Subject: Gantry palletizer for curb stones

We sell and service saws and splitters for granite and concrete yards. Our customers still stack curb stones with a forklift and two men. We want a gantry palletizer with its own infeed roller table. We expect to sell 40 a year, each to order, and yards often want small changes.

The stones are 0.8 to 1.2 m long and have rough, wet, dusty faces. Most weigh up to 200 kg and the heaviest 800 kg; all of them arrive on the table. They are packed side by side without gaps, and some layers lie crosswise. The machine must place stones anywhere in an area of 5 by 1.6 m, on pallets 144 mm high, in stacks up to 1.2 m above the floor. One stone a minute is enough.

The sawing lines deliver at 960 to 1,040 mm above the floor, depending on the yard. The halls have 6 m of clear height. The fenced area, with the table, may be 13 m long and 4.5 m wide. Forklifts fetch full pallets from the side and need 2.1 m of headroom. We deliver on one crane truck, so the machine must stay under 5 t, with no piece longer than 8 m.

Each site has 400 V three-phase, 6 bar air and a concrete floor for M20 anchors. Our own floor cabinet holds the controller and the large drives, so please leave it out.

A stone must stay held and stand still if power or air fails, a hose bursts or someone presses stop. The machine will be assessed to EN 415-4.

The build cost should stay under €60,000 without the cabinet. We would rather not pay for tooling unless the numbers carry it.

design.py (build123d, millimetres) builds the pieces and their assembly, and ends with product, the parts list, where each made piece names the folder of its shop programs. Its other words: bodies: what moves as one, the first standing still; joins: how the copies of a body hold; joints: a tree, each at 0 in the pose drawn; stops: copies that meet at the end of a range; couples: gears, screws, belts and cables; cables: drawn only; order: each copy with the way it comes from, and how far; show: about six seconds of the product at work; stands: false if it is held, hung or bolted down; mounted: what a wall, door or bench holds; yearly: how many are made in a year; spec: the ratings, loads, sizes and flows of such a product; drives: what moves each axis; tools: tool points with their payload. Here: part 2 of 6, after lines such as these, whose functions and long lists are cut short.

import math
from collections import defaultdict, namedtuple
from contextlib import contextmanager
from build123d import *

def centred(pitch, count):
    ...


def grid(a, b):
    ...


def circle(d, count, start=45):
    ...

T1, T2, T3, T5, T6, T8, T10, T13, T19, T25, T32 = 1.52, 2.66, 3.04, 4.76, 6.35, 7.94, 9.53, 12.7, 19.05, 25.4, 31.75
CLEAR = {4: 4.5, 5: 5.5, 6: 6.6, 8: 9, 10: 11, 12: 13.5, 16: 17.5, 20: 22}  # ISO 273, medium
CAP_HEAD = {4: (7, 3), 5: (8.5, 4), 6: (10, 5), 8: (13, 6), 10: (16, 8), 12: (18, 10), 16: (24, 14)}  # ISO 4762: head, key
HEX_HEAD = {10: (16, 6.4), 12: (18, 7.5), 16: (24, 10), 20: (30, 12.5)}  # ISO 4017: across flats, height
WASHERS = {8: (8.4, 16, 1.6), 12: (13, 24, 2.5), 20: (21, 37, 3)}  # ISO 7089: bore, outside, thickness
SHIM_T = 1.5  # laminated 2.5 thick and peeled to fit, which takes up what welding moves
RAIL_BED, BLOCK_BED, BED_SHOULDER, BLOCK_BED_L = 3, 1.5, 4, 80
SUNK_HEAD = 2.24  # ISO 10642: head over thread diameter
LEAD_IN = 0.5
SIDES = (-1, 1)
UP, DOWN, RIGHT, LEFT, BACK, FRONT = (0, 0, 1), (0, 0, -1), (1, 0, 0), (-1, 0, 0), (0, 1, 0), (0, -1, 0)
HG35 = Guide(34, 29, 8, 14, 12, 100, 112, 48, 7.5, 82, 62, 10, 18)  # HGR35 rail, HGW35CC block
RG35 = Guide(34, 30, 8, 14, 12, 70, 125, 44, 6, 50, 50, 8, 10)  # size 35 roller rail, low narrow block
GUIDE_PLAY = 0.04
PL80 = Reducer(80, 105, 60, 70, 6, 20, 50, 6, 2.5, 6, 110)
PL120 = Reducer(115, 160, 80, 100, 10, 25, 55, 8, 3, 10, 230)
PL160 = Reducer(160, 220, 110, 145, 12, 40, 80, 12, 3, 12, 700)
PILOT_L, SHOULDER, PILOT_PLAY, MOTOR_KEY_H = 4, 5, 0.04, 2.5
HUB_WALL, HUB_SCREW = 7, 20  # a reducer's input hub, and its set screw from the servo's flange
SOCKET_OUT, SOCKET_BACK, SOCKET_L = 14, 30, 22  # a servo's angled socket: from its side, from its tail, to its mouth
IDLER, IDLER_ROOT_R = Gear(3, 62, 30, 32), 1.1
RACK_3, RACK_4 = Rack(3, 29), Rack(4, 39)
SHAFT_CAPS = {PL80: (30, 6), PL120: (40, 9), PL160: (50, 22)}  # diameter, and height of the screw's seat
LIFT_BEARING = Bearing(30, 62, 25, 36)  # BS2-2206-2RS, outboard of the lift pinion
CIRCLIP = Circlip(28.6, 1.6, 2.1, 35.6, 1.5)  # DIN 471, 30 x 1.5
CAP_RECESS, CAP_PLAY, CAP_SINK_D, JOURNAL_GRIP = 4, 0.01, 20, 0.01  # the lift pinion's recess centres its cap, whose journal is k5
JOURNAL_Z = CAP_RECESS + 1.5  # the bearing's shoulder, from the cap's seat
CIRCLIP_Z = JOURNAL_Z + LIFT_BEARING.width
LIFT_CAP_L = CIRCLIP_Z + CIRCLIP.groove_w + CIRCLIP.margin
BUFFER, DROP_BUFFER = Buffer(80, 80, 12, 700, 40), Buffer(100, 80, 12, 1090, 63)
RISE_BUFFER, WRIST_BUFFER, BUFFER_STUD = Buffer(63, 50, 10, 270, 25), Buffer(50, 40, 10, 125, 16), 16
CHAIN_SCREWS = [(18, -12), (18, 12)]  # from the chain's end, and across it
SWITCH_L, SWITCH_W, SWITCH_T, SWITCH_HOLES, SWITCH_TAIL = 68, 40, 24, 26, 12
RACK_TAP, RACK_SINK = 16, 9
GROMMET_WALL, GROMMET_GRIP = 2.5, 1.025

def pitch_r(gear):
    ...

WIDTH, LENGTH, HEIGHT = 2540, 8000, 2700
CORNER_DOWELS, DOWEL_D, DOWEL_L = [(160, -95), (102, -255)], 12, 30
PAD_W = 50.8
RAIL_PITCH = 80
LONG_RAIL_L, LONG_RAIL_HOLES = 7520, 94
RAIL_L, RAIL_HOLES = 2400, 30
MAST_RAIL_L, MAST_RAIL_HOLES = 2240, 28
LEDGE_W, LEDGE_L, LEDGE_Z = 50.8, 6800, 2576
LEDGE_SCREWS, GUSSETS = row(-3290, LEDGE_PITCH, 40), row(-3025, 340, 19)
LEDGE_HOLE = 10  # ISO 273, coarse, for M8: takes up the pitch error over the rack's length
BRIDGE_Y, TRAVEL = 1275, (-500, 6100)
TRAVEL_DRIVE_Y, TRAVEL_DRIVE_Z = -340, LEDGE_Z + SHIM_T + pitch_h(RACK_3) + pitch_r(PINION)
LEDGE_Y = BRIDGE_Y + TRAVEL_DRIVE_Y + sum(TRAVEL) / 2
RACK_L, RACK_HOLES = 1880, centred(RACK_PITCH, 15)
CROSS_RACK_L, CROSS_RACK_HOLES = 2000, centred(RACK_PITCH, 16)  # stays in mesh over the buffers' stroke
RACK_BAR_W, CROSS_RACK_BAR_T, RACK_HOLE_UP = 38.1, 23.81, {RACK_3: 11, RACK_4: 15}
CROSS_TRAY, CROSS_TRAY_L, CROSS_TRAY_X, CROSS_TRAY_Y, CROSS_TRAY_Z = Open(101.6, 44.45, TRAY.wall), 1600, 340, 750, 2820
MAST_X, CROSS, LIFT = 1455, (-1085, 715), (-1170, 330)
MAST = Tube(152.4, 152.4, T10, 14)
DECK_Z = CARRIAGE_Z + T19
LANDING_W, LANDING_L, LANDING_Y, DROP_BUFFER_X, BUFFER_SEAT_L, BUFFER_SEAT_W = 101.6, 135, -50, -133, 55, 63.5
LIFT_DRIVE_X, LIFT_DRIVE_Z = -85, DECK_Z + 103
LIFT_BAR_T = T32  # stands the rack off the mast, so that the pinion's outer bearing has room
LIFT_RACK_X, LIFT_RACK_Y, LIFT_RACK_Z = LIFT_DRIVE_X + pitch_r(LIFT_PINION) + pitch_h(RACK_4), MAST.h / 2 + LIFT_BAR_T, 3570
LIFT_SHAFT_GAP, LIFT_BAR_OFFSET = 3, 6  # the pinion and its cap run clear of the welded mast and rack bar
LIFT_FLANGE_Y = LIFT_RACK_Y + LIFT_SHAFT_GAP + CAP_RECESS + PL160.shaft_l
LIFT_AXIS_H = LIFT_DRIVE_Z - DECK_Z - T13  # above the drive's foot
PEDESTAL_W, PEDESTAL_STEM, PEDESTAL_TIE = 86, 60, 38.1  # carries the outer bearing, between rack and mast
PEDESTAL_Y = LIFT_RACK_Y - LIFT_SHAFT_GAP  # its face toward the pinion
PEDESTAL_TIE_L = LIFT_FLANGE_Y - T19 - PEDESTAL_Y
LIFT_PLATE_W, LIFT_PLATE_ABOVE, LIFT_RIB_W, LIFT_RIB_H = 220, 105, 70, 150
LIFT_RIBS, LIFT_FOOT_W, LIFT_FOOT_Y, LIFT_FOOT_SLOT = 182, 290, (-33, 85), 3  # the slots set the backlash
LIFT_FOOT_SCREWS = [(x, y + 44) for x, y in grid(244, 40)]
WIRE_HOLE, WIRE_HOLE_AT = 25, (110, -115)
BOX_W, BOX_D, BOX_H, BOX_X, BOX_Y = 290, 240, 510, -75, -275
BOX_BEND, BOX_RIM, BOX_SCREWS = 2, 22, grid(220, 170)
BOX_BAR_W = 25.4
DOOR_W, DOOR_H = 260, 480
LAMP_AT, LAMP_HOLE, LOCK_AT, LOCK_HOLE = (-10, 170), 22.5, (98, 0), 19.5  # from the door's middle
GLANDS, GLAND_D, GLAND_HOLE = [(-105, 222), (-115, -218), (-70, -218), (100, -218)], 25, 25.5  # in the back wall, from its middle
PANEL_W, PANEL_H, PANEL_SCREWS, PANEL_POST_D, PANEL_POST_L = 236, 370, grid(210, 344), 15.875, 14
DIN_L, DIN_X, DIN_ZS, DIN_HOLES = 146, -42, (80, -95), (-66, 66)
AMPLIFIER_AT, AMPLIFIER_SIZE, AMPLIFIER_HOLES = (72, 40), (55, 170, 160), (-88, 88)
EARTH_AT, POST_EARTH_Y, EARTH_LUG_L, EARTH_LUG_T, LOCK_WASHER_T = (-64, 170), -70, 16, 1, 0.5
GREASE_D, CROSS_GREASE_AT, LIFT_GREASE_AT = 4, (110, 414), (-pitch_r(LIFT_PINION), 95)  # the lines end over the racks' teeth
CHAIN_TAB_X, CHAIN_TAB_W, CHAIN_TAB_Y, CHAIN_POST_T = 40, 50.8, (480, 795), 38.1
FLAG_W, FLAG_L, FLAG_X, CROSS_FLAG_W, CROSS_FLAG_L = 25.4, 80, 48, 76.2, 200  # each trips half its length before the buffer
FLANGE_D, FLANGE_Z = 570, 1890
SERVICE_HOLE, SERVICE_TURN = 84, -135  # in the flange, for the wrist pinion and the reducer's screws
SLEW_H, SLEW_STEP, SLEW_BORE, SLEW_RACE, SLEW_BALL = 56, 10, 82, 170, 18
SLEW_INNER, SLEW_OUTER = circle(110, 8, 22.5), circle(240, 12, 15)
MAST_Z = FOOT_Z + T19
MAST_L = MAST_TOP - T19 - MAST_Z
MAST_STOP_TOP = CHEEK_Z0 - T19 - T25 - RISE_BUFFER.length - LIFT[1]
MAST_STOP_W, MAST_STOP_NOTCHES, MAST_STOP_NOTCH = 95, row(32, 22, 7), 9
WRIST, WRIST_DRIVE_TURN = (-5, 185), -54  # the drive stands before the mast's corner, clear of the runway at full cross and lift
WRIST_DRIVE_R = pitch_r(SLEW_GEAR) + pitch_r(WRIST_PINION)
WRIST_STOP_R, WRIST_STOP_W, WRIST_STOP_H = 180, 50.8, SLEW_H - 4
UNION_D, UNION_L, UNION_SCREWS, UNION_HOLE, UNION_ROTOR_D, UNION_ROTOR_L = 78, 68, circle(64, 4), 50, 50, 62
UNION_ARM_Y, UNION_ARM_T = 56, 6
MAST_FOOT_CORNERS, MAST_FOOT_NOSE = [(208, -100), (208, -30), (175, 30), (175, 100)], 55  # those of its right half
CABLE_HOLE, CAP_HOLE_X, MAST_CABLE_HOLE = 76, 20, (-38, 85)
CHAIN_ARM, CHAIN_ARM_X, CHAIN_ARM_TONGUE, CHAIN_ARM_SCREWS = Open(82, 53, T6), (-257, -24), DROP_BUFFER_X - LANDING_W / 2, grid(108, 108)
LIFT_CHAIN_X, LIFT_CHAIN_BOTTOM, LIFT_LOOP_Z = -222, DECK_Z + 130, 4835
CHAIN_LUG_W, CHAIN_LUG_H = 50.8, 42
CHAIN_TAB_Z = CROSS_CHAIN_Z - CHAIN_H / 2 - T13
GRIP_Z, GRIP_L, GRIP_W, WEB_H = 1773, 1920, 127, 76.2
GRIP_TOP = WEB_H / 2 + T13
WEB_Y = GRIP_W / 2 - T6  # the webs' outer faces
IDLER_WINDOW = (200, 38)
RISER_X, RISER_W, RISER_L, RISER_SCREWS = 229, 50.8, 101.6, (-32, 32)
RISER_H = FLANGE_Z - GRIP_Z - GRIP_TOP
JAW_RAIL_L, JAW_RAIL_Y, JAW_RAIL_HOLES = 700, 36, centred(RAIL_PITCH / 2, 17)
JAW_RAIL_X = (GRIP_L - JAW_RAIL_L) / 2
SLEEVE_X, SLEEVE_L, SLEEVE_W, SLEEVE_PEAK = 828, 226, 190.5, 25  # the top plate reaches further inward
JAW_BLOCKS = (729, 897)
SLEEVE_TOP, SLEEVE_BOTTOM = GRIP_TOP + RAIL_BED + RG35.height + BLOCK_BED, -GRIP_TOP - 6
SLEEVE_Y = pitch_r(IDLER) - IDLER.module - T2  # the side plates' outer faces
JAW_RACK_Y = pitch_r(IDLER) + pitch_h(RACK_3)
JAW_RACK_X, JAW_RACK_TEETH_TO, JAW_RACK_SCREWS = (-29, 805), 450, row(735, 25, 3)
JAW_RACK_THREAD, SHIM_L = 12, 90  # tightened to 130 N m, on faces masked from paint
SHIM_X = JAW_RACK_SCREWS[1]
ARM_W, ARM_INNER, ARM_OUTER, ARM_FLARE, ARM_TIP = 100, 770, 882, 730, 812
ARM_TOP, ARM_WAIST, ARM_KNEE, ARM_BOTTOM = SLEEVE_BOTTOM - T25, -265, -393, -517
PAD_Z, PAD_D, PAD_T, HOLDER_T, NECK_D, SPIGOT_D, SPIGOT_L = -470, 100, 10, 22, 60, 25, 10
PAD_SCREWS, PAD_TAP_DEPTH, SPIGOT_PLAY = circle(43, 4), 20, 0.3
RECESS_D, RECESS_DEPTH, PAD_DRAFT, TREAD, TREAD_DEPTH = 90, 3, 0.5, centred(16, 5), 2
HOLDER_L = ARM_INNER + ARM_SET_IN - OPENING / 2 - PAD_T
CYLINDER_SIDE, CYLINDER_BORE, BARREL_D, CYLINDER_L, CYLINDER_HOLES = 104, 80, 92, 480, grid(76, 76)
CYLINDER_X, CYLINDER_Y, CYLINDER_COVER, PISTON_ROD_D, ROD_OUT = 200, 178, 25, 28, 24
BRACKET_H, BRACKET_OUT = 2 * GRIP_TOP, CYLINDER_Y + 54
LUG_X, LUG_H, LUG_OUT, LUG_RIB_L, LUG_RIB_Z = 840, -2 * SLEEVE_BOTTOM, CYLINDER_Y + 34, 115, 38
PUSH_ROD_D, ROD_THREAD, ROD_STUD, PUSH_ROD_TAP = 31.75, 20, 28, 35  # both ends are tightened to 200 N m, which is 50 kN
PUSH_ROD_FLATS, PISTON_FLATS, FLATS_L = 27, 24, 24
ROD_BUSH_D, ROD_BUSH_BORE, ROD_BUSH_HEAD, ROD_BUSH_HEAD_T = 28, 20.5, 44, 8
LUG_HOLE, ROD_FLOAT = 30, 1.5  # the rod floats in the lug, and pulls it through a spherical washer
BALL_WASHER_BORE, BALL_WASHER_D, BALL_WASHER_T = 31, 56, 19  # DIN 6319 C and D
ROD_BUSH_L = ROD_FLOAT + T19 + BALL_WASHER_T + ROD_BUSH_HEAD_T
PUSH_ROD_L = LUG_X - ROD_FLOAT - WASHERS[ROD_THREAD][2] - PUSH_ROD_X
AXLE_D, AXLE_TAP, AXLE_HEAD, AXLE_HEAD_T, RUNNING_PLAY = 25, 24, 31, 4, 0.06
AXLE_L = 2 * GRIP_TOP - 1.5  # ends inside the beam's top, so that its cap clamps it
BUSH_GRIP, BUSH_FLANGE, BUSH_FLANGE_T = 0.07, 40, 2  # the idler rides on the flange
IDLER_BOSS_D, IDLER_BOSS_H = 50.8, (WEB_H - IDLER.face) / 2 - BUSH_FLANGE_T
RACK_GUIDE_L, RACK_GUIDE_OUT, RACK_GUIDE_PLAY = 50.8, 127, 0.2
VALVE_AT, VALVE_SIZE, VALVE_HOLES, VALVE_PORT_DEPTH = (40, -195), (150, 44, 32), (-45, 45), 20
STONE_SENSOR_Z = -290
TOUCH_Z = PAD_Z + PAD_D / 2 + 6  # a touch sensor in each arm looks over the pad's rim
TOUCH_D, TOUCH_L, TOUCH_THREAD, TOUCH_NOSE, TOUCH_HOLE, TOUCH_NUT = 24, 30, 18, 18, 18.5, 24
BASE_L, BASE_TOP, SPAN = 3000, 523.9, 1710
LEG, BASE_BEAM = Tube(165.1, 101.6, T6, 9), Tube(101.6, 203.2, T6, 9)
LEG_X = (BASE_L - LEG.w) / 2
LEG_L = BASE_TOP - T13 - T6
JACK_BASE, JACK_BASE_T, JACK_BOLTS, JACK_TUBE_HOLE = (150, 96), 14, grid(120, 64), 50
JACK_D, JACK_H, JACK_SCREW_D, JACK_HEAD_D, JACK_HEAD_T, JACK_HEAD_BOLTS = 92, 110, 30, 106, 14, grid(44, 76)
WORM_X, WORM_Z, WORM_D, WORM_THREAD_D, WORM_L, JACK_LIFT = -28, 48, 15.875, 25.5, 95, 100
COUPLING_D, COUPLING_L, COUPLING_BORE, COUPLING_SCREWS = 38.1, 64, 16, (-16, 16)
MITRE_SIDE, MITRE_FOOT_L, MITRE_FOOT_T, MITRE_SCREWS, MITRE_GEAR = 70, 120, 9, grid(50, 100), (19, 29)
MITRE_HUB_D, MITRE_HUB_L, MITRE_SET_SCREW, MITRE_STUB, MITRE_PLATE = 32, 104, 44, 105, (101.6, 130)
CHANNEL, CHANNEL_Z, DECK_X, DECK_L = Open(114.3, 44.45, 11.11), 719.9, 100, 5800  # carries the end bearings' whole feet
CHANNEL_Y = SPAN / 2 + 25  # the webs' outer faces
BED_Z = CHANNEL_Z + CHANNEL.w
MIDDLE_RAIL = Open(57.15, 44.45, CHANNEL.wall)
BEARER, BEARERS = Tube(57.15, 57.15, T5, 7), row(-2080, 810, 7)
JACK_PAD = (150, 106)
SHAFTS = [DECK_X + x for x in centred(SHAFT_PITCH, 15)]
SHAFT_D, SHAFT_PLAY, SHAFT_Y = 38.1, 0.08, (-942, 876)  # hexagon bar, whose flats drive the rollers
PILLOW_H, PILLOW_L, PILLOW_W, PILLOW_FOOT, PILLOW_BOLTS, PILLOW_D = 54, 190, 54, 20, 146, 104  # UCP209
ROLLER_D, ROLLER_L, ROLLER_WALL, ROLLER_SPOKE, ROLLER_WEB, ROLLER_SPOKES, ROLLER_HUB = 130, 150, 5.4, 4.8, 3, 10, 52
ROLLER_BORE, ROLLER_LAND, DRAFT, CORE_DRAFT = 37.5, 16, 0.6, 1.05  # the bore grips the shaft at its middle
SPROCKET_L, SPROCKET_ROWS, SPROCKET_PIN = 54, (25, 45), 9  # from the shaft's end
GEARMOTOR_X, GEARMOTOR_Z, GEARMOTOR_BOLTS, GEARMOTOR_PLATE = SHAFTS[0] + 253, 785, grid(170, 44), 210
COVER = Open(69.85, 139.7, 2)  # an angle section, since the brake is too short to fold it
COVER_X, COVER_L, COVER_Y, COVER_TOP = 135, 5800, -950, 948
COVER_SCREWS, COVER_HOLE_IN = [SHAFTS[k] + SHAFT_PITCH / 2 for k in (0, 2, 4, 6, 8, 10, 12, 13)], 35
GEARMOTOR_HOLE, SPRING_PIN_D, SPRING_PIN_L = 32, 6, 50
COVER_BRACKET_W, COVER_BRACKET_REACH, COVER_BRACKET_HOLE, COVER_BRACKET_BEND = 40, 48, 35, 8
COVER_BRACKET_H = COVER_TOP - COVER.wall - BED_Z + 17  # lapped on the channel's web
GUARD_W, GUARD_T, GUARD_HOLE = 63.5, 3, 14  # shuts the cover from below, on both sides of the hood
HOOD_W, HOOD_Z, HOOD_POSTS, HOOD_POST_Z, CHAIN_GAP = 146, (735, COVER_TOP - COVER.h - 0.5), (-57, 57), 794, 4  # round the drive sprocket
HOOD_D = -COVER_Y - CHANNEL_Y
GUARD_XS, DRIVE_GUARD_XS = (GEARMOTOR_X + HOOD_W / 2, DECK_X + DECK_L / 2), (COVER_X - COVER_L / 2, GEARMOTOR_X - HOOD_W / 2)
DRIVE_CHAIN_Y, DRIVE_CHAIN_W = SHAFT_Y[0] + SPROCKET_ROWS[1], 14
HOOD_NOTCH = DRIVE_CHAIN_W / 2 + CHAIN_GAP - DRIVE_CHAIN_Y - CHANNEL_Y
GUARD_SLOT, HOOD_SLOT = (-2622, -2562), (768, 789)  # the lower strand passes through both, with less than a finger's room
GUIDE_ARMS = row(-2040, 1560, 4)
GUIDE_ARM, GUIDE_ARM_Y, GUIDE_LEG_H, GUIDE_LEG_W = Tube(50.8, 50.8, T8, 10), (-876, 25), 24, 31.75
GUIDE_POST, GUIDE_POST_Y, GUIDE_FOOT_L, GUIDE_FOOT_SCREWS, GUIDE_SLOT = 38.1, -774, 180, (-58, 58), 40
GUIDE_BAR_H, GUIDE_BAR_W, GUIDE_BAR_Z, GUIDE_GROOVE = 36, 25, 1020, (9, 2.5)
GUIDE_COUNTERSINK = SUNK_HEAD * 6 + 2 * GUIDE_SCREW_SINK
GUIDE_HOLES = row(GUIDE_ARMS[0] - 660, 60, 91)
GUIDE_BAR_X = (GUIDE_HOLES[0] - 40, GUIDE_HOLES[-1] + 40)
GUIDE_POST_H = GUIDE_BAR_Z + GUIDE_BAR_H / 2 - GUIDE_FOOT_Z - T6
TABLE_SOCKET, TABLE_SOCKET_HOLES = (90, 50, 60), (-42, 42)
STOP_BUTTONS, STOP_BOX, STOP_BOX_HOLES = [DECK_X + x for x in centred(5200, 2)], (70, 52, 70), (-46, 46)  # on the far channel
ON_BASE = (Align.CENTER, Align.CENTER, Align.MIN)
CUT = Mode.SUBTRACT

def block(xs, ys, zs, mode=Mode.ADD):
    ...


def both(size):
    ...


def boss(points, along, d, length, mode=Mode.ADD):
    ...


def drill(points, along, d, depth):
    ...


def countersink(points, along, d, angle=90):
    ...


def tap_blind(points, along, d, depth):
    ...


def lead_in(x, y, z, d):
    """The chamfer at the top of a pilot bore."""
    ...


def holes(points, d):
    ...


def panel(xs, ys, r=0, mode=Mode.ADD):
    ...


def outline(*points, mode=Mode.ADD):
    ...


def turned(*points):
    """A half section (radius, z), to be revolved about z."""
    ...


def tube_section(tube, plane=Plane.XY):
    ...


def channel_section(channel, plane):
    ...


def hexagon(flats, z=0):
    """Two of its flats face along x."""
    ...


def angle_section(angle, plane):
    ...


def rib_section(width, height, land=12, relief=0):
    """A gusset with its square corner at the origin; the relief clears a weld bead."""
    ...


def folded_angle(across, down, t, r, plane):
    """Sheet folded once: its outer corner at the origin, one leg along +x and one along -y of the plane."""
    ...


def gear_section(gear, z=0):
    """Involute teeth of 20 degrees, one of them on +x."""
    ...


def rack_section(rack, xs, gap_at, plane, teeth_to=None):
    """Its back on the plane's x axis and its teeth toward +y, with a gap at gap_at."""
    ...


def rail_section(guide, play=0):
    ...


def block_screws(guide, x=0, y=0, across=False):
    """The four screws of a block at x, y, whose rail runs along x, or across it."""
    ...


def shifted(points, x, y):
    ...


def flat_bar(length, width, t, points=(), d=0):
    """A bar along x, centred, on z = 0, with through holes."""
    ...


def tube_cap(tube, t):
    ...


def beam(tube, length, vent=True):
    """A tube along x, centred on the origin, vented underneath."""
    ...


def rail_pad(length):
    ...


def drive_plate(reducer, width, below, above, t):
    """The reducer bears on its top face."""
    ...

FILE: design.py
def make_lift_drive_plate():
    with BuildPart() as plate:
        add(drive_plate(PL160, LIFT_PLATE_W, LIFT_AXIS_H, LIFT_PLATE_ABOVE, T19))
        drill([(*LIFT_GREASE_AT, 0)], UP, CLEAR[GREASE_D], T19)
    return plate.part


def make_lift_pedestal():
    """Its seat and the reducer's are bored in line after welding. The waist leaves a straight way to the reducer's screws."""
    head, stem = PEDESTAL_W / 2, PEDESTAL_STEM / 2
    half = [(stem, -LIFT_AXIS_H), (stem, -head), (head, -stem), (head, stem), (stem, head)]
    with BuildPart() as pedestal:
        with BuildSketch():
            outline(*half, *[(-x, y) for x, y in half[::-1]])
            holes([(0, 0)], LIFT_BEARING.d)
        extrude(amount=T19)
        lead_in(0, 0, T19, LIFT_BEARING.d)
    return pedestal.part


def make_pedestal_tie():
    return flat_bar(PEDESTAL_TIE_L, PEDESTAL_TIE, PEDESTAL_TIE)


def make_lift_drive_foot():
    """Its tongue passes the rack, and carries the pedestal."""
    with BuildPart() as foot:
        with BuildSketch():
            panel(both(LIFT_FOOT_W), LIFT_FOOT_Y, 6)
            panel((-PEDESTAL_W / 2, PEDESTAL_STEM / 2), (PEDESTAL_Y - T19 - LIFT_FLANGE_Y, 0))
            with Locations(*LIFT_FOOT_SCREWS):
                SlotCenterToCenter(LIFT_FOOT_SLOT, CLEAR[12], mode=CUT)
        extrude(amount=T13)
    return foot.part


def make_lift_drive_rib():
    with BuildPart() as rib:
        extrude(rib_section(LIFT_RIB_W, LIFT_RIB_H, relief=12), T13 / 2, both=True)
    return rib.part


def make_box_bar():
    return flat_bar(BOX_D, BOX_BAR_W, T13, [(y, 0) for _, y in BOX_SCREWS[:2]], 6)


def make_chain_tab():
    """Carries the cross chain's moving end."""
    return flat_bar(CHAIN_TAB_Y[1] - CHAIN_TAB_Y[0], CHAIN_TAB_W, T13,
                    [(CROSS_TRAY_Y - sum(CHAIN_TAB_Y) / 2 + y, 0) for _, y in CHAIN_SCREWS], CLEAR[6])


def make_chain_post():
    return flat_bar(CHAIN_TAB_W, CHAIN_POST_T, CHAIN_TAB_Z - DECK_Z)


def chain_lug(chain_at):
    """An upright plate for a chain whose end is chain_at above its foot."""
    with BuildPart() as lug:
        with BuildSketch():
            panel(both(CHAIN_LUG_W), (0, chain_at + CHAIN_LUG_H))
            fillet(vertices().group_by(Axis.Y)[-1], 5)
            holes([(x, chain_at + z) for z, x in CHAIN_SCREWS], CLEAR[6])
        extrude(amount=T8)
    return lug.part


def make_chain_stand():
    return chain_lug(LIFT_CHAIN_BOTTOM - DECK_Z)


def make_box_shell():
    """Back and sides, folded from one sheet; the origin is the middle of the box."""
    with BuildPart() as shell:
        with BuildSketch():
            panel(both(BOX_W), (-BOX_D, BOX_D / 2), BOX_BEND + T1)
            panel(both(BOX_W - 2 * T1), (-BOX_D, BOX_D / 2 - T1), BOX_BEND, CUT)
            panel(both(BOX_W), (-BOX_D, T1 - BOX_D / 2), mode=CUT)
        extrude(amount=BOX_H / 2 - T1, both=True)
        drill([(x, BOX_D / 2, z) for x, z in GLANDS], FRONT, GLAND_HOLE, T1)
    return shell.part


def make_box_roof():
    with BuildPart() as lid:
        with BuildSketch():
            panel(both(BOX_W), (T1 - BOX_D / 2, BOX_D / 2))
            fillet(vertices().group_by(Axis.Y)[-1], BOX_BEND + T1)
        extrude(amount=T1)
    return lid.part


def make_box_floor():
    with BuildPart() as floor:
        add(make_box_roof())
        drill([(x, y, 0) for x, y in BOX_SCREWS], UP, CLEAR[6], T1)
    return floor.part


def make_box_front():
    with BuildPart() as front:
        with BuildSketch():
            Rectangle(BOX_W, BOX_H)
            RectangleRounded(BOX_W - 2 * BOX_RIM, BOX_H - 2 * BOX_RIM, 4, mode=CUT)
        extrude(amount=T1)
    return front.part


def make_box_door():
    with BuildPart() as door:
        with BuildSketch():
            RectangleRounded(DOOR_W, DOOR_H, 4)
            holes([LAMP_AT], LAMP_HOLE)
            holes([LOCK_AT], LOCK_HOLE)
        extrude(amount=T2)
    return door.part


def make_panel_post():
    with BuildPart() as post:
        Cylinder(PANEL_POST_D / 2, PANEL_POST_L, align=ON_BASE)
        drill([(0, 0, 0)], UP, 6, PANEL_POST_L)
    return post.part


def make_mounting_panel():
    with BuildPart() as plate:
        with BuildSketch():
            RectangleRounded(PANEL_W, PANEL_H, 4)
            holes(PANEL_SCREWS, CLEAR[6])
            holes([(DIN_X + x, z) for x in DIN_HOLES for z in DIN_ZS], 4)
            holes([(AMPLIFIER_AT[0], AMPLIFIER_AT[1] + z) for z in AMPLIFIER_HOLES], 4)
            holes([EARTH_AT], 4)
        extrude(amount=T5)
    return plate.part


def make_cross_flag():
    return flat_bar(CROSS_FLAG_L, CROSS_FLAG_W, T13)


def make_mast_flag():
    return flat_bar(FLAG_L, FLAG_W, LIFT_BAR_T)


# ================================================================ Mast
def make_mast():
    with BuildPart() as mast:
        extrude(tube_section(MAST), MAST_L)
        drill([(-MAST.w / 2, *MAST_CABLE_HOLE)], RIGHT, WIRE_HOLE, MAST.wall)  # for the wrist's cable
    return mast.part


def make_mast_foot():
    drive = circle(2 * WRIST_DRIVE_R, 1, WRIST_DRIVE_TURN)[0]
    with BuildPart() as foot:
        with BuildSketch():
            outline(*MAST_FOOT_CORNERS, *[(-x, y) for x, y in MAST_FOOT_CORNERS[::-1]])
            fillet(vertices(), 12)
            with Locations((drive[0] / 2, drive[1] / 2)):
                SlotCenterToCenter(WRIST_DRIVE_R, 2 * MAST_FOOT_NOSE, rotation=WRIST_DRIVE_TURN)
            holes([(0, 0)], UNION_HOLE)
            holes(UNION_SCREWS, 5)
            holes(SLEW_INNER, 10)
            holes([drive], PL80.pilot)
            holes(shifted(circle(PL80.circle, 4, 45 + WRIST_DRIVE_TURN), *drive), CLEAR[PL80.screw])
        extrude(amount=T19)
        lead_in(*drive, T19, PL80.pilot)
    return foot.part


def make_wrist_stop():
    """Hangs under the mast's foot; x points down."""
    return flat_bar(WRIST_STOP_H, WRIST_STOP_W, T19, [((SLEW_H - WRIST_STOP_H) / 2, 0)], WRIST_BUFFER.thread)


def make_wrist_lug():
    return flat_bar(WRIST_STOP_W, T19, WRIST_STOP_H)


def make_mast_cap():
    with BuildPart() as cap:
        with BuildSketch():
            RectangleRounded(MAST.w, MAST.h, MAST.r)
            holes([(CAP_HOLE_X, 0)], CABLE_HOLE)
            holes(CHAIN_ARM_SCREWS, 12)
        extrude(amount=T19)
    return cap.part


def make_mast_stop():
    with BuildPart() as stop:
        with BuildSketch():
            outline((0, 12), (12, 0), (MAST_STOP_W, 0), (MAST_STOP_W, MAST_STOP_TOP - MAST_Z), (0, MAST_STOP_TOP - MAST_Z))
            with Locations(*[(MAST_STOP_W, z) for z in MAST_STOP_NOTCHES]):
                RegularPolygon(MAST_STOP_NOTCH, 4, mode=CUT)
        extrude(amount=T19 / 2, both=True)
    return stop.part


def make_mast_pad():
    return rail_pad(MAST_RAIL_L)


def make_lift_rack_bar():
    with BuildPart() as bar:
        Box(RACK_L, RACK_BAR_W, LIFT_BAR_T, align=ON_BASE)
        tap_blind([(x, -LIFT_BAR_OFFSET, LIFT_BAR_T) for x in RACK_HOLES], DOWN, 8, RACK_TAP)
    return bar.part


def make_chain_arm():
    """Its tongue is the floor of the cable trough, and carries the buffer that catches the mast."""
    with BuildPart() as arm:
        with BuildSketch():
            RectangleRounded(MAST.w, MAST.h, MAST.r)
            edge = [(MAST.r - MAST.w / 2, MAST.h / 2), (DROP_BUFFER_X + LANDING_W / 2, LANDING_W / 2), (CHAIN_ARM_TONGUE, LANDING_W / 2)]
            outline(*edge, *[(x, -y) for x, y in edge[::-1]])
            holes([(CAP_HOLE_X, 0)], CABLE_HOLE)
            holes(CHAIN_ARM_SCREWS, CLEAR[12])
            holes([(DROP_BUFFER_X, 0)], DROP_BUFFER.thread)
        extrude(amount=T32)
    return arm.part


def make_chain_arm_side():
    with BuildPart() as side:
        with BuildSketch():
            panel(CHAIN_ARM_X, (0, CHAIN_ARM.h), 3)
        extrude(amount=CHAIN_ARM.wall / 2, both=True)
    return side.part


def make_chain_lug():
    return chain_lug(0)


def shaft_cap(reducer):
    """Holds a pinion against the shoulder of the reducer's shaft."""
    d, t = SHAFT_CAPS[reducer]
    with BuildPart() as cap:
        Cylinder(d / 2, t, align=ON_BASE)
        chamfer(cap.edges().sort_by(Axis.Z)[-1], 1)
        drill([(0, 0, 0)], UP, CLEAR[reducer.end_screw], t)
        countersink([(0, 0, t)], DOWN, SUNK_HEAD * reducer.end_screw)
    return cap.part


def make_pinion_cap():
    return shaft_cap(PL120)

def make_lift_pinion_cap():
    """Its collar clamps the pinion from within the recess, and its journal runs in the outer bearing."""
    d, seat = SHAFT_CAPS[PL160]
    with BuildPart() as cap:
        Cylinder((d - CAP_PLAY) / 2, CAP_RECESS, align=ON_BASE)
        Cylinder(LIFT_BEARING.shoulder / 2, JOURNAL_Z, align=ON_BASE)
        Cylinder((LIFT_BEARING.bore + JOURNAL_GRIP) / 2, LIFT_CAP_L, align=ON_BASE)
        ends = cap.edges().filter_by(GeomType.CIRCLE).sort_by(Axis.Z)
        chamfer([ends[0], ends[-1]], LEAD_IN)
        with BuildSketch(Plane.XY.offset(CIRCLIP_Z)):
            Circle(d / 2)
            holes([(0, 0)], CIRCLIP.groove_d)
        extrude(amount=CIRCLIP.groove_w, mode=CUT)
        drill([(0, 0, 0)], UP, CLEAR[PL160.end_screw], seat)
        drill([(0, 0, seat)], UP, CAP_SINK_D, LIFT_CAP_L)
    return cap.part


def make_wrist_pinion_cap():
    return shaft_cap(PL80)


# ================================================================ Gripper
def make_gripper_flange():
    with BuildPart() as flange:
        with BuildSketch():
            Circle(FLANGE_D / 2)
            holes([(0, 0)], SLEW_BORE)
            holes([(0, UNION_ARM_Y)], 6)
            holes(SLEW_OUTER, CLEAR[12])
            holes(circle(2 * WRIST_DRIVE_R, 1, SERVICE_TURN), SERVICE_HOLE)
            holes([(side * RISER_X, y) for side in SIDES for y in RISER_SCREWS], CLEAR[16])
            holes([(VALVE_AT[0] + x, VALVE_AT[1]) for x in VALVE_HOLES], 5)
        extrude(amount=T19)
    return flange.part


def make_riser():
    with BuildPart() as riser:
        Box(RISER_W, RISER_L, RISER_H, align=ON_BASE)
        tap_blind([(0, y, RISER_H) for y in RISER_SCREWS], DOWN, 16, 30)
    return riser.part


def make_beam_top():
    with BuildPart() as bar:
        with BuildSketch():
            Rectangle(GRIP_L, GRIP_W)
            holes([(0, 0)], AXLE_D)
            holes([(side * JAW_RAIL_X + x, y) for side in SIDES for x in JAW_RAIL_HOLES for y in both(2 * JAW_RAIL_Y)], RG35.screw)
        extrude(amount=T13)
        for side in SIDES:
            tap_blind([(0, side * GRIP_W / 2, T13 / 2)], (0, -side, 0), 6, 15)
    return bar.part


def make_beam_bottom():
    with BuildPart() as bar:
        with BuildSketch():
            Rectangle(GRIP_L, GRIP_W)
            holes([(0, 0)], AXLE_D)
        extrude(amount=T13)
        for side in SIDES:
            tap_blind([(0, side * GRIP_W / 2, T13 / 2)], (0, -side, 0), 6, 15)
    return bar.part


def make_beam_web():
    with BuildPart() as web:
        with BuildSketch():
            Rectangle(GRIP_L, WEB_H)
            RectangleRounded(*IDLER_WINDOW, 3, mode=CUT)
        extrude(amount=T6)
    return web.part


def make_cylinder_bracket():
    """x points away from the beam's middle. The slot takes the piston rod, and a rack passes through the window."""
    with BuildPart() as bracket:
        with BuildSketch():
            panel((GRIP_W / 2, BRACKET_OUT), both(BRACKET_H))
            fillet(vertices().group_by(Axis.X)[-1], 8)
            panel((WEB_Y, GRIP_W / 2), both(WEB_H - 16))
            panel((JAW_RACK_Y - RACK_3.side - 4, JAW_RACK_Y + 9), both(RACK_3.side + 8), 3, CUT)
            with Locations((CYLINDER_Y + 40, 0)):
                SlotCenterToCenter(80, PISTON_ROD_D + 6, mode=CUT)
            holes(shifted(CYLINDER_HOLES, CYLINDER_Y, 0), CLEAR[10])
        extrude(amount=T19)
    return bracket.part


def make_rack_guide():
    """Backs a centring rack opposite the idler; it stands on z = 0 against the beam."""
    height = RACK_GUIDE_OUT - GRIP_W / 2
    with BuildPart() as guide:
        Box(2 * GRIP_TOP, RACK_GUIDE_L, height, align=ON_BASE)
        block(both(RACK_3.side + 2), both(RACK_GUIDE_L), (0, JAW_RACK_Y + RACK_GUIDE_PLAY - GRIP_W / 2), CUT)
        drill([(x, 0, 0) for x in both(WEB_H + T13)], UP, CLEAR[6], height)
    return guide.part


def make_idler():
    with BuildPart() as gear:
        with BuildSketch():
            add(gear_section(IDLER))
            fillet(vertices().filter_by(lambda v: math.hypot(v.X, v.Y) < pitch_r(IDLER)), IDLER_ROOT_R)
        extrude(amount=IDLER.face)
        drill([(0, 0, 0)], UP, IDLER.hub, IDLER.face)
        lead_in(0, 0, IDLER.face, IDLER.hub)
    return gear.part


def make_idler_bush():
    length = BUSH_FLANGE_T + IDLER.face
    with BuildPart() as bush:
        Cylinder(BUSH_FLANGE / 2, BUSH_FLANGE_T, align=ON_BASE)
        Cylinder((IDLER.hub + BUSH_GRIP) / 2, length, align=ON_BASE)
        chamfer(bush.edges().sort_by(Axis.Z)[-1], LEAD_IN)
        drill([(0, 0, 0)], UP, AXLE_D, length)  # reamed through again once it is pressed in
    return bush.part


def make_idler_boss():
    """One stands inside each of the beam's plates, and holds the axle close to the idler. All four are reamed in line after welding."""
    with BuildPart() as part:
        Cylinder(IDLER_BOSS_D / 2, IDLER_BOSS_H, align=ON_BASE)
        drill([(0, 0, 0)], UP, AXLE_D, IDLER_BOSS_H)
    return part.part


def make_idler_axle():
    """Its head lies under z = 0."""
    with BuildPart() as axle:
        Cylinder((AXLE_D - RUNNING_PLAY) / 2, AXLE_L, align=ON_BASE)
        chamfer(axle.edges().sort_by(Axis.Z)[-1], 2 * LEAD_IN)
        boss([(0, 0, 0)], DOWN, AXLE_HEAD, AXLE_HEAD_T)
        tap_blind([(0, 0, AXLE_L)], DOWN, 10, AXLE_TAP)
    return axle.part


def jaw_block_screws(x):
    return [screw for y in both(2 * JAW_RAIL_Y) for screw in block_screws(RG35, x, y)]


def make_sleeve_top():
    with BuildPart() as plate:
        with BuildSketch():
            panel((-SLEEVE_L / 2 - SLEEVE_PEAK, SLEEVE_L / 2), both(SLEEVE_W), 4)
            for x in JAW_BLOCKS:
                holes(jaw_block_screws(x - SLEEVE_X), CLEAR[RG35.tap])
        extrude(amount=T19)
    return plate.part


def make_sleeve_bottom():
    return flat_bar(SLEEVE_L, SLEEVE_W, T25)


def make_sleeve_side():
    """Its inner edge sweeps out under the top plate's peak, where the inner blocks bear."""
    inner, outer = both(SLEEVE_L)
    knee, peak = (inner, GRIP_TOP), (inner - SLEEVE_PEAK + 6, SLEEVE_TOP)
    with BuildPart() as plate:
        with BuildSketch():
            with BuildLine():
                Polyline(knee, (inner, SLEEVE_BOTTOM), (outer, SLEEVE_BOTTOM), (outer, SLEEVE_TOP), peak)
                TangentArc(knee, peak, tangent=(0, 1))
            make_face()
        extrude(amount=T13, dir=UP)
    return plate.part


def make_sleeve_rack_side():
    with BuildPart() as plate:
        add(make_sleeve_side())
        drill([(x - SLEEVE_X, 0, 0) for x in JAW_RACK_SCREWS], UP, JAW_RACK_THREAD, T13)
    return plate.part


def make_rack_shim():
    return flat_bar(SHIM_L, RACK_3.side, T2, [(x - SHIM_X, 0) for x in JAW_RACK_SCREWS], CLEAR[JAW_RACK_THREAD])


def make_arm_side():
    with BuildPart() as side:
        with BuildSketch():
            with BuildLine():
                Polyline((ARM_INNER, ARM_WAIST), (ARM_INNER, ARM_BOTTOM), (ARM_TIP, ARM_BOTTOM), (ARM_OUTER, ARM_KNEE),
                         (ARM_OUTER, ARM_TOP), (ARM_FLARE, ARM_TOP))
                TangentArc((ARM_INNER, ARM_WAIST), (ARM_FLARE, ARM_TOP), tangent=(0, 1))
            make_face()
        extrude(amount=T13, dir=UP)
    return side.part


def make_arm_face():
    """Between the arm's sides; the pad holder's spigot and the touch sensor sit in its holes."""
    with BuildPart() as face:
        with BuildSketch():
            panel(both(ARM_W - 2 * T13), (ARM_BOTTOM - PAD_Z, ARM_TOP - PAD_Z))
            holes([(0, 0)], SPIGOT_D)
            holes(PAD_SCREWS, CLEAR[8])
            holes([(0, TOUCH_Z - PAD_Z)], TOUCH_HOLE)
        extrude(amount=T13)
    return face.part


def make_arm_back():
    with BuildPart() as back:
        with BuildSketch():
            panel(both(ARM_W - 2 * T13), (ARM_KNEE - STONE_SENSOR_Z, ARM_TOP - STONE_SENSOR_Z))
            holes([(x, 0) for x in both(SWITCH_HOLES)], 5)
        extrude(amount=T13)
    return back.part


def make_push_lug():
    with BuildPart() as lug:
        with BuildSketch():
            panel((SLEEVE_Y - CYLINDER_Y, LUG_OUT - CYLINDER_Y), both(LUG_H))
            fillet(vertices().group_by(Axis.X)[-1], 8)
            holes([(0, 0)], LUG_HOLE)
        extrude(amount=T19)
    return lug.part


def make_lug_rib():
    with BuildPart() as rib:
        extrude(rib_section(LUG_OUT - SLEEVE_Y - 8, LUG_RIB_L, relief=10), T13)
    return rib.part


def make_push_rod():
    """Tapped at both ends, with spanner flats at its middle."""
    with BuildPart() as rod:
        Cylinder(PUSH_ROD_D / 2, PUSH_ROD_L)
        for side in SIDES:
            tap_blind([(0, 0, side * PUSH_ROD_L / 2)], (0, 0, -side), ROD_THREAD, PUSH_ROD_TAP)
            block(both(PUSH_ROD_D), (side * PUSH_ROD_FLATS / 2, side * PUSH_ROD_D), both(FLATS_L), CUT)
    return rod.part


def make_rod_bush():
    """The bolt clamps it to the push rod; its head lies on z = 0."""
    with BuildPart() as bush:
        Cylinder(ROD_BUSH_HEAD / 2, ROD_BUSH_HEAD_T, align=ON_BASE)
        Cylinder(ROD_BUSH_D / 2, ROD_BUSH_L, align=ON_BASE)
        chamfer(bush.edges().sort_by(Axis.Z)[-1], LEAD_IN)
        drill([(0, 0, 0)], UP, ROD_BUSH_BORE, ROD_BUSH_L)
    return bush.part


def make_pad_holder():
    """The pad is vulcanised into the recess in its face at z = 0."""
    with BuildPart() as holder:
        Cylinder(PAD_D / 2, HOLDER_T, align=ON_BASE)
        Cylinder(NECK_D / 2, HOLDER_L, align=ON_BASE)
        Cylinder(SPIGOT_D / 2 - SPIGOT_PLAY / 2, HOLDER_L + SPIGOT_L, align=ON_BASE)
        chamfer(holder.edges().sort_by(Axis.Z)[-1], LEAD_IN)
        drill([(0, 0, 0)], UP, RECESS_D, RECESS_DEPTH)
        tap_blind([(x, y, HOLDER_L) for x, y in PAD_SCREWS], DOWN, 8, PAD_TAP_DEPTH)
    return holder.part


def make_pad():
    """Its tread, on z = 0, sheds water and dust."""
    with BuildPart() as pad:
        Cone(PAD_D / 2 - PAD_DRAFT, PAD_D / 2, PAD_T, align=ON_BASE)
        Cylinder(RECESS_D / 2, PAD_T + RECESS_DEPTH, align=ON_BASE)
        with BuildSketch(Plane.YZ):
            with Locations(*[(y, 0) for y in TREAD]):
                RegularPolygon(TREAD_DEPTH, 4)
        extrude(amount=PAD_D, both=True, mode=CUT)
    return pad.part


# ================================================================ Roller table
def make_table_leg():
    with BuildPart() as leg:
        extrude(tube_section(LEG), LEG_L)
    return leg.part


def make_leg_sole():
    return tube_cap(LEG, T6)


def make_leg_cap():
    with BuildPart() as cap:
        with BuildSketch():
            RectangleRounded(LEG.w, LEG.h, LEG.r)
            holes([(0, 0)], JACK_TUBE_HOLE)
            holes(JACK_BOLTS, 10)
        extrude(amount=T13)
    return cap.part


def make_base_side():
    with BuildPart() as side:
        add(beam(BASE_BEAM, BASE_L - 2 * LEG.w))
        drill([(0, BASE_BEAM.w / 2, z) for z in TABLE_SOCKET_HOLES], FRONT, 6, BASE_BEAM.wall)
    return side.part


def make_base_end():
    return beam(BASE_BEAM, SPAN - LEG.h)


def make_jack_shaft():
    with BuildPart() as shaft:
        Cylinder(WORM_D / 2, SPAN - 2 * WORM_L - 2)
    return shaft.part


def make_line_shaft():
    """Links the two pairs of jacks, so that the deck rises level"""
    with BuildPart() as shaft:
        Cylinder(WORM_D / 2, 2 * (LEG_X - MITRE_STUB) - 2)
    return shaft.part


def make_mitre_plate():
    return flat_bar(*MITRE_PLATE, T13, MITRE_SCREWS, 8)


def make_coupling():
    with BuildPart() as sleeve:
        Cylinder(COUPLING_D / 2, COUPLING_L)
        drill([(0, 0, -COUPLING_L / 2)], UP, COUPLING_BORE, COUPLING_L)
        drill([(COUPLING_D / 2, 0, z) for z in COUPLING_SCREWS], LEFT, 8, COUPLING_D / 2)
    return sleeve.part


PILLOW_XS = [x - DECK_X + d for x in SHAFTS for d in both(PILLOW_BOLTS)]


def deck_channel():
    with BuildPart() as channel:
        extrude(channel_section(CHANNEL, Plane.YZ), DECK_L / 2, both=True)
        drill([(x, -CHANNEL.w / 2, CHANNEL_Y - SPAN / 2) for x in PILLOW_XS], BACK, 12, CHANNEL.wall)
    return channel.part


def make_far_channel():
    with BuildPart() as channel:
        add(deck_channel())
        drill([(DECK_X - x + d, 0, 0) for x in STOP_BUTTONS for d in STOP_BOX_HOLES], UP, 6, CHANNEL.wall)
    return channel.part


def make_near_channel():
    with BuildPart() as channel:
        add(deck_channel())
        drill([(GEARMOTOR_X - DECK_X, CHANNEL_Z + CHANNEL.w / 2 - GEARMOTOR_Z, 0)], UP, GEARMOTOR_HOLE, CHANNEL.wall)
    return channel.part


def make_middle_rail():
    with BuildPart() as rail:
        extrude(channel_section(MIDDLE_RAIL, Plane.YZ), DECK_L / 2, both=True)
        drill([(x, 0, 0) for x in PILLOW_XS], UP, 12, MIDDLE_RAIL.wall)
    return rail.part


def make_bearer():
    return beam(BEARER, 2 * (CHANNEL_Y - CHANNEL.wall))


def make_jack_pad():
    with BuildPart() as pad:
        with BuildSketch():
            RectangleRounded(*JACK_PAD, 5)
            holes(JACK_HEAD_BOLTS, CLEAR[8])
        extrude(amount=T13)
    return pad.part


def make_gearmotor_plate():
    with BuildPart() as plate:
        with BuildSketch():
            panel(both(GEARMOTOR_PLATE), (CHANNEL_Z - GEARMOTOR_Z, BED_Z - GEARMOTOR_Z))
            holes([(0, 0)], GEARMOTOR_HOLE)
            holes(GEARMOTOR_BOLTS, 8)
        extrude(amount=T10)
    return plate.part


def make_chain_cover():
    with BuildPart() as cover:
        extrude(angle_section(COVER, Plane.YZ), COVER_L / 2, both=True)
        drill([(COVER_X - x, COVER_HOLE_IN, 0) for x in COVER_SCREWS], UP, CLEAR[6], COVER.wall)
    return cover.part


def make_chain_guard():
    """Its holes let a key through to the jacks' screws."""
    start, end = GUARD_XS
    y = CHANNEL_Y + (GUARD_W - SPAN) / 2 + JACK_HEAD_BOLTS[0][1]
    return flat_bar(end - start, GUARD_W, GUARD_T, [(side * LEG_X + x - (start + end) / 2, y) for side in SIDES for x, _ in JACK_HEAD_BOLTS[::2]], GUARD_HOLE)


def make_drive_guard():
    """The channel's web lies on y = 0."""
    with BuildPart() as guard:
        with BuildSketch():
            panel([x - GEARMOTOR_X for x in DRIVE_GUARD_XS], (-GUARD_W, 0))
            panel([x - GEARMOTOR_X for x in GUARD_SLOT], [DRIVE_CHAIN_Y + CHANNEL_Y + y for y in both(DRIVE_CHAIN_W + 2 * CHAIN_GAP)], 3, CUT)
        extrude(amount=T3)
    return guard.part


def make_hood():
    """Front and ends, folded from one sheet; the channel's web lies on y = 0."""
    floor = HOOD_Z[0] + T1
    with BuildPart() as hood:
        with BuildSketch():
            panel(both(HOOD_W), both(2 * HOOD_D), BOX_BEND + T1)
            panel(both(HOOD_W - 2 * T1), both(2 * (HOOD_D - T1)), BOX_BEND, CUT)
            panel(both(HOOD_W), (0, HOOD_D), mode=CUT)
        extrude(amount=HOOD_Z[1] - floor)
        block((-HOOD_W, 0), (-HOOD_NOTCH, 0), [z - floor for z in HOOD_SLOT], CUT)
        drill([(x, -HOOD_D, HOOD_POST_Z - floor) for x in HOOD_POSTS], BACK, CLEAR[6], T1)
    return hood.part


def make_hood_floor():
    with BuildPart() as floor:
        with BuildSketch():
            panel(both(HOOD_W), (-HOOD_D, 0))
            fillet(vertices().group_by(Axis.Y)[0], BOX_BEND + T1)
        extrude(amount=T1)
    return floor.part


def make_hood_post():
    with BuildPart() as post:
        Cylinder(PANEL_POST_D / 2, HOOD_D - T1, align=ON_BASE)
        tap_blind([(0, 0, HOOD_D - T1)], DOWN, 6, 12)
    return post.part


def make_cover_bracket():
    with BuildPart() as bracket:
        extrude(folded_angle(COVER_BRACKET_REACH, COVER_BRACKET_H, T6, COVER_BRACKET_BEND, Plane.YZ), COVER_BRACKET_W)
        drill([(COVER_BRACKET_W / 2, COVER_BRACKET_HOLE, 0)], DOWN, 6, T6)
    return bracket.part


def make_guide_arm():
    with BuildPart() as arm:
        add(beam(GUIDE_ARM, GUIDE_ARM_Y[1] - GUIDE_ARM_Y[0], vent=False))
        drill([(GUIDE_POST_Y - sum(GUIDE_ARM_Y) / 2 + x, 0, GUIDE_ARM.h / 2) for x in GUIDE_FOOT_SCREWS], DOWN, 8, GUIDE_ARM.wall)
    return arm.part


def make_guide_leg():
    return flat_bar(GUIDE_LEG_H, GUIDE_ARM.w, GUIDE_LEG_W)


def make_guide_foot():
    """Slotted, so that the guide bar can be set across the table."""
    with BuildPart() as foot:
        with BuildSketch():
            RectangleRounded(GUIDE_FOOT_L, GUIDE_ARM.w + 4, 4)
            with Locations(*[(x, 0) for x in GUIDE_FOOT_SCREWS]):
                SlotOverall(GUIDE_SLOT, CLEAR[8], mode=CUT)
        extrude(amount=T6)
    return foot.part


def make_guide_post():
    with BuildPart() as post:
        Box(GUIDE_POST, GUIDE_POST, GUIDE_POST_H, align=ON_BASE)
        tap_blind([(0, GUIDE_POST / 2, GUIDE_POST_H - GUIDE_BAR_H / 2)], FRONT, 6, 14)
    return post.part


def make_guide_bar():
    at, depth = GUIDE_GROOVE
    with BuildPart() as bar:
        with BuildSketch(Plane.YZ.offset(GUIDE_BAR_X[0])):
            Rectangle(GUIDE_BAR_W, GUIDE_BAR_H)
            with Locations(*grid(GUIDE_BAR_W, 2 * at)):
                RegularPolygon(depth, 4, mode=CUT)
        extrude(amount=GUIDE_BAR_X[1] - GUIDE_BAR_X[0])
        drill([(x, -GUIDE_BAR_W / 2, 0) for x in GUIDE_HOLES], BACK, CLEAR[6], GUIDE_BAR_W)
        countersink([(x, GUIDE_BAR_W / 2, 0) for x in GUIDE_ARMS], FRONT, GUIDE_COUNTERSINK)
    return bar.part


def make_roller_shaft():
    with BuildPart() as shaft:
        extrude(hexagon(SHAFT_D).rotate(Axis.Z, 90), SHAFT_Y[1] - SHAFT_Y[0])
        drill([(0, SHAFT_D / 2, SPROCKET_PIN)], FRONT, SPRING_PIN_D, SHAFT_D)
    return shaft.part


def make_roller():
    """Rim, hub and spokes are drafted both ways from a web in the middle."""
    half, rim = ROLLER_L / 2, ROLLER_D / 2
    edge = rim - half * math.tan(math.radians(DRAFT))
    with BuildPart() as roller:
        revolve(turned((0, -half), (edge, -half), (rim, 0), (edge, half), (0, half)), Axis.Z)
        extrude(hexagon(ROLLER_BORE), ROLLER_LAND / 2, both=True, mode=CUT)
        mouth = extrude(hexagon(ROLLER_BORE, ROLLER_LAND / 2), half, taper=-DRAFT, mode=CUT)
        with BuildSketch(Plane.XY.offset(ROLLER_WEB / 2), mode=Mode.PRIVATE) as pockets:
            Circle(rim - ROLLER_WALL)
            Circle(ROLLER_HUB / 2, mode=CUT)
            with PolarLocations(rim / 2, ROLLER_SPOKES):
                Rectangle(rim, ROLLER_SPOKE, mode=CUT)
        cores = extrude(pockets.sketch, half, taper=-CORE_DRAFT, mode=CUT)
        mirror([mouth, cores], Plane.XY, mode=CUT)
    return roller.part


# ================================================================ Bought parts
def hex_socket(key, top, depth):
    with BuildSketch(Plane.XY.offset(top)) as socket:
        RegularPolygon(key / 2, 6, major_radius=False)
    extrude(socket.sketch, -depth, mode=CUT)


def make_cap_screw(d, length):
    head, key = CAP_HEAD[d]
    with BuildPart() as screw:
        revolve(turned((0, -length), (d / 2, -length), (d / 2, 0), (head / 2, 0), (head / 2, d), (0, d)), Axis.Z)
        hex_socket(key, d, d / 2)
    return screw.part


def make_hex_bolt(d, length):
    flats, height = HEX_HEAD[d]
    with BuildPart() as bolt:
        with BuildSketch():
            RegularPolygon(flats / 2, 6, major_radius=False)
        extrude(amount=height)
        boss([(0, 0, 0)], DOWN, d, length)
    return bolt.part


def make_sunk_screw(d, length):
    r = SUNK_HEAD * d / 2
    with BuildPart() as screw:
        revolve(turned((0, -length), (d / 2, -length), (d / 2, d / 2 - r), (r, 0), (0, 0)), Axis.Z)
        hex_socket(round(0.64 * d), 0, 0.4 * d)
    return screw.part


def make_button_screw(d, length):
    with BuildPart() as screw:
        revolve(turned((0, -length), (d / 2, -length), (d / 2, 0), (0.875 * d, 0), (0.8 * d, 0.25 * d), (0.4 * d, 0.55 * d), (0, 0.55 * d)), Axis.Z)
        hex_socket(round(0.64 * d), 0.55 * d, 0.35 * d)
    return screw.part


def make_set_screw(d, length):
    with BuildPart() as screw:
        boss([(0, 0, 0)], DOWN, d, length)
        hex_socket(d / 2, 0, 0.4 * d)
    return screw.part


def washer(d):
    bore, outside, t = WASHERS[d]
    with BuildPart() as part:
        with BuildSketch():
            Circle(outside / 2)
            holes([(0, 0)], bore)
        extrude(amount=t)
    return part.part


def make_small_washer():
    return washer(8)


def make_large_washer():
    return washer(12)


def make_rod_washer():
    return washer(ROD_THREAD)


def make_spherical_washer():
    """Washer and seat are drawn as one"""
    with BuildPart() as pair:
        Cylinder(BALL_WASHER_D / 2, BALL_WASHER_T, align=ON_BASE)
        drill([(0, 0, 0)], UP, BALL_WASHER_BORE, BALL_WASHER_T)
    return pair.part


def make_long_rack_shim():
    return flat_bar(LEDGE_L, RACK_3.side, SHIM_T, [(x, 0) for x in LEDGE_SCREWS], LEDGE_HOLE)


def bed(length, width, t, seat_w, points, screw):
    """Cast epoxy along x on z = 0, with a shoulder on each side of its seat."""
    with BuildPart() as part:
        add(flat_bar(length, width, t + BED_SHOULDER, points, CLEAR[screw]))
        block(both(length), both(seat_w), (t, t + BED_SHOULDER), CUT)
    return part.part


def rail_bed(guide, length, xs):
    return bed(length, PAD_W, RAIL_BED, guide.rail_w, [(x, 0) for x in xs], guide.screw)


def make_long_rail_bed():
    return rail_bed(HG35, LONG_RAIL_L, centred(RAIL_PITCH, LONG_RAIL_HOLES))


def make_rail_bed():
    return rail_bed(HG35, RAIL_L, centred(RAIL_PITCH, RAIL_HOLES))


def make_mast_rail_bed():
    return rail_bed(HG35, MAST_RAIL_L, centred(RAIL_PITCH, MAST_RAIL_HOLES))


def make_jaw_rail_bed():
    return rail_bed(RG35, JAW_RAIL_L, JAW_RAIL_HOLES)


def make_block_bed():
    return bed(BLOCK_BED_L, HG35.block_w + 3 * BED_SHOULDER, BLOCK_BED, HG35.block_w, block_screws(HG35), HG35.tap)


def make_jaw_block_bed():
    """Takes a pair of blocks, and fills the sleeve from wall to wall."""
    return bed(RG35.along + 24, 2 * (SLEEVE_Y - T13), BLOCK_BED, 2 * JAW_RAIL_Y + RG35.block_w, jaw_block_screws(0), RG35.tap)


def make_cylinder_shim():
    return flat_bar(CYLINDER_SIDE, CYLINDER_SIDE, SHIM_T, CYLINDER_HOLES, CLEAR[10])


def grommet(hole, t):
    """Lines a hole in a plate whose face is z = 0."""
    with BuildPart() as part:
        boss([(0, 0, 0)], UP, hole + 8, 2)
        boss([(0, 0, 0)], DOWN, GROMMET_GRIP * hole, t)
        drill([(0, 0, 2)], DOWN, hole - 2 * GROMMET_WALL, t + 2)
    return part.part

def make_large_grommet():
    return grommet(CABLE_HOLE, T19)


def make_small_grommet():
    return grommet(WIRE_HOLE, T19)


def make_spring_pin():
    with BuildPart() as pin:
        with BuildSketch():
            Circle(SPRING_PIN_D / 2)
            holes([(0, 0)], 0.6 * SPRING_PIN_D)
        extrude(amount=SPRING_PIN_L)
    return pin.part


def dowel(d, length):
    with BuildPart() as pin:
        Cylinder(d / 2, length, align=ON_BASE)
        chamfer(pin.edges().filter_by(GeomType.CIRCLE), d / 10)
    return pin.part


def make_dowel():
    return dowel(DOWEL_D, DOWEL_L)


def profile_rail(guide, length, xs):
    with BuildPart() as rail:
        extrude(rail_section(guide), length / 2, both=True)
        with Locations(*[(x, 0, guide.rail_h) for x in xs]):
            CounterBoreHole(CLEAR[guide.screw] / 2, guide.sink_d / 2, guide.sink_depth, guide.rail_h)
    return rail.part


def make_long_rail():
    return profile_rail(HG35, LONG_RAIL_L, centred(RAIL_PITCH, LONG_RAIL_HOLES))


def make_rail():
    return profile_rail(HG35, RAIL_L, centred(RAIL_PITCH, RAIL_HOLES))


def make_mast_rail():
    return profile_rail(HG35, MAST_RAIL_L, centred(RAIL_PITCH, MAST_RAIL_HOLES))


def make_jaw_rail():
    return profile_rail(RG35, JAW_RAIL_L, JAW_RAIL_HOLES)


def guide_block(guide):
    """The origin lies on the rail's underside. End caps and wipers are narrower than the steel body."""
    with BuildPart() as part:
        block(both(0.72 * guide.block_l), both(guide.block_w), (guide.height - 2 * guide.tap_depth * 0.6, guide.height))
        block(both(guide.block_l), both(2 * guide.rail_w), (guide.gap, guide.height - 1))
        extrude(rail_section(guide, GUIDE_PLAY), guide.block_l, both=True, mode=CUT)
        drill([(x, y, guide.height) for x, y in block_screws(guide)], DOWN, guide.tap, guide.tap_depth)
    return part.part


def make_guide_block():
    return guide_block(HG35)


def make_jaw_block():
    return guide_block(RG35)


def make_long_rack():
    """Teeth up, tapped from below."""
    with BuildPart() as rack:
        extrude(rack_section(RACK_3, both(LEDGE_L), BRIDGE_Y + TRAVEL_DRIVE_Y - LEDGE_Y, Plane.XZ.offset(-RACK_3.side / 2)), RACK_3.side, dir=FRONT)
        drill([(x, 0, 0) for x in LEDGE_SCREWS], UP, 8, RACK_TAP)
    return rack.part


def side_rack(size, length, xs, gap_at):
    """Lies on its side, and is screwed down through counterbores."""
    with BuildPart() as rack:
        extrude(rack_section(size, both(length), gap_at, Plane.XY), size.side, dir=UP)
        with Locations(*[(x, RACK_HOLE_UP[size], size.side) for x in xs]):
            CounterBoreHole(CLEAR[8] / 2, 7, RACK_SINK, size.side)
    return rack.part


def make_cross_rack():
    return side_rack(RACK_3, CROSS_RACK_L, CROSS_RACK_HOLES, MAST_X - WIDTH / 2)


def make_lift_rack():
    return side_rack(RACK_4, RACK_L, RACK_HOLES, LIFT_RACK_Z - LIFT_DRIVE_Z)


def make_jaw_rack():
    half_pitch = math.pi * RACK_3.module / 2
    with BuildPart() as rack:
        extrude(rack_section(RACK_3, JAW_RACK_X, half_pitch, Plane.XY.offset(-RACK_3.side / 2), JAW_RACK_TEETH_TO), RACK_3.side, dir=UP)
        drill([(x, 0, 0) for x in JAW_RACK_SCREWS], BACK, CLEAR[JAW_RACK_THREAD], RACK_3.side)
    return rack.part


def servo_case(s):
    """Flange at z = 0, stator housing, brake and encoder cover behind it, and an angled hybrid socket on -x."""
    cover = 0.75 * s.length
    with BuildPart() as case:
        with BuildSketch():
            RectangleRounded(s.flange, s.flange, s.flange / 16)
            holes(circle(s.circle, 4), CLEAR[s.screw])
        extrude(amount=-s.flange_t)
        with BuildSketch():
            Rectangle(s.flange, s.flange)
            chamfer(vertices(), 0.33 * s.flange)
        extrude(amount=-cover)
        boss([(0, 0, -cover)], DOWN, 0.92 * s.flange, s.length - cover)
        boss([(0, 0, 0)], UP, s.pilot - PILOT_PLAY, PILOT_L - 1)
        block((-s.flange / 2 - SOCKET_OUT, 0), both(22), [SOCKET_BACK - s.length + z for z in (-20, 2)])
        boss([(-s.flange / 2 - SOCKET_OUT, 0, SOCKET_BACK - s.length - 20)], UP, 22, SOCKET_L + 20)
        drill([(0, 0, PILOT_L)], DOWN, s.shaft_d + RUNNING_PLAY, s.length - 5)
        drill([(0, 0, -0.15 * s.length)], DOWN, 0.55 * s.flange + 1, 0.45 * s.length)
        drill([(0, 0, -cover)], DOWN, 0.6 * s.flange + 1, 8)
    return case.part


def servo_rotor(s):
    """Keyed shaft, magnet stack and the disc of brake and encoder."""
    with BuildPart() as rotor:
        boss([(0, 0, s.shaft_l)], DOWN, s.shaft_d, s.shaft_l + s.length - 12)
        chamfer(rotor.edges().sort_by(Axis.Z)[-1], LEAD_IN)
        block((0, s.shaft_d / 2 + MOTOR_KEY_H), both(s.key - 0.02), (12, s.shaft_l - 3))
        boss([(0, 0, -0.15 * s.length - 0.1)], DOWN, 0.55 * s.flange, 0.45 * s.length - 0.2)
        boss([(0, 0, -0.75 * s.length - 1)], DOWN, 0.6 * s.flange, 6)
    return rotor.part


def carrier_depth(r, s):
    return r.length - s.shaft_l - 25


def reducer_case(r, s):
    """Output face at z = 0; the servo's adapter flange is at the far end."""
    with BuildPart() as case:
        boss([(0, 0, 0)], DOWN, r.d, r.length)
        with BuildSketch(Plane.XY.offset(-r.length)):
            RectangleRounded(s.flange, s.flange, s.flange / 16)
        extrude(amount=3.5 * s.screw)
        revolve(turned((0, 0), ((r.pilot - PILOT_PLAY) / 2, 0), ((r.pilot - PILOT_PLAY) / 2, PILOT_L - LEAD_IN), (r.pilot / 2 - LEAD_IN, PILOT_L), (0, PILOT_L)), Axis.Z)
        drill([(0, 0, PILOT_L)], DOWN, r.shaft_d + 10 + RUNNING_PLAY, 30)
        drill([(0, 0, -20)], DOWN, 0.65 * r.d + 1, carrier_depth(r, s) - 20)
        drill([(0, 0, -r.length)], UP, s.pilot, PILOT_L)
        drill([(0, 0, -r.length)], UP, s.shaft_d + 2 * HUB_WALL + RUNNING_PLAY, s.shaft_l + 30)
        drill([(0, 0, HUB_SCREW - r.length)], BACK, 10, s.flange)
        drill([(x, y, 0) for x, y in circle(r.circle, 4)], DOWN, r.screw, 2 * r.screw)
        drill([(x, y, -r.length) for x, y in circle(s.circle, 4)], UP, s.screw, 2.5 * s.screw)
    return case.part
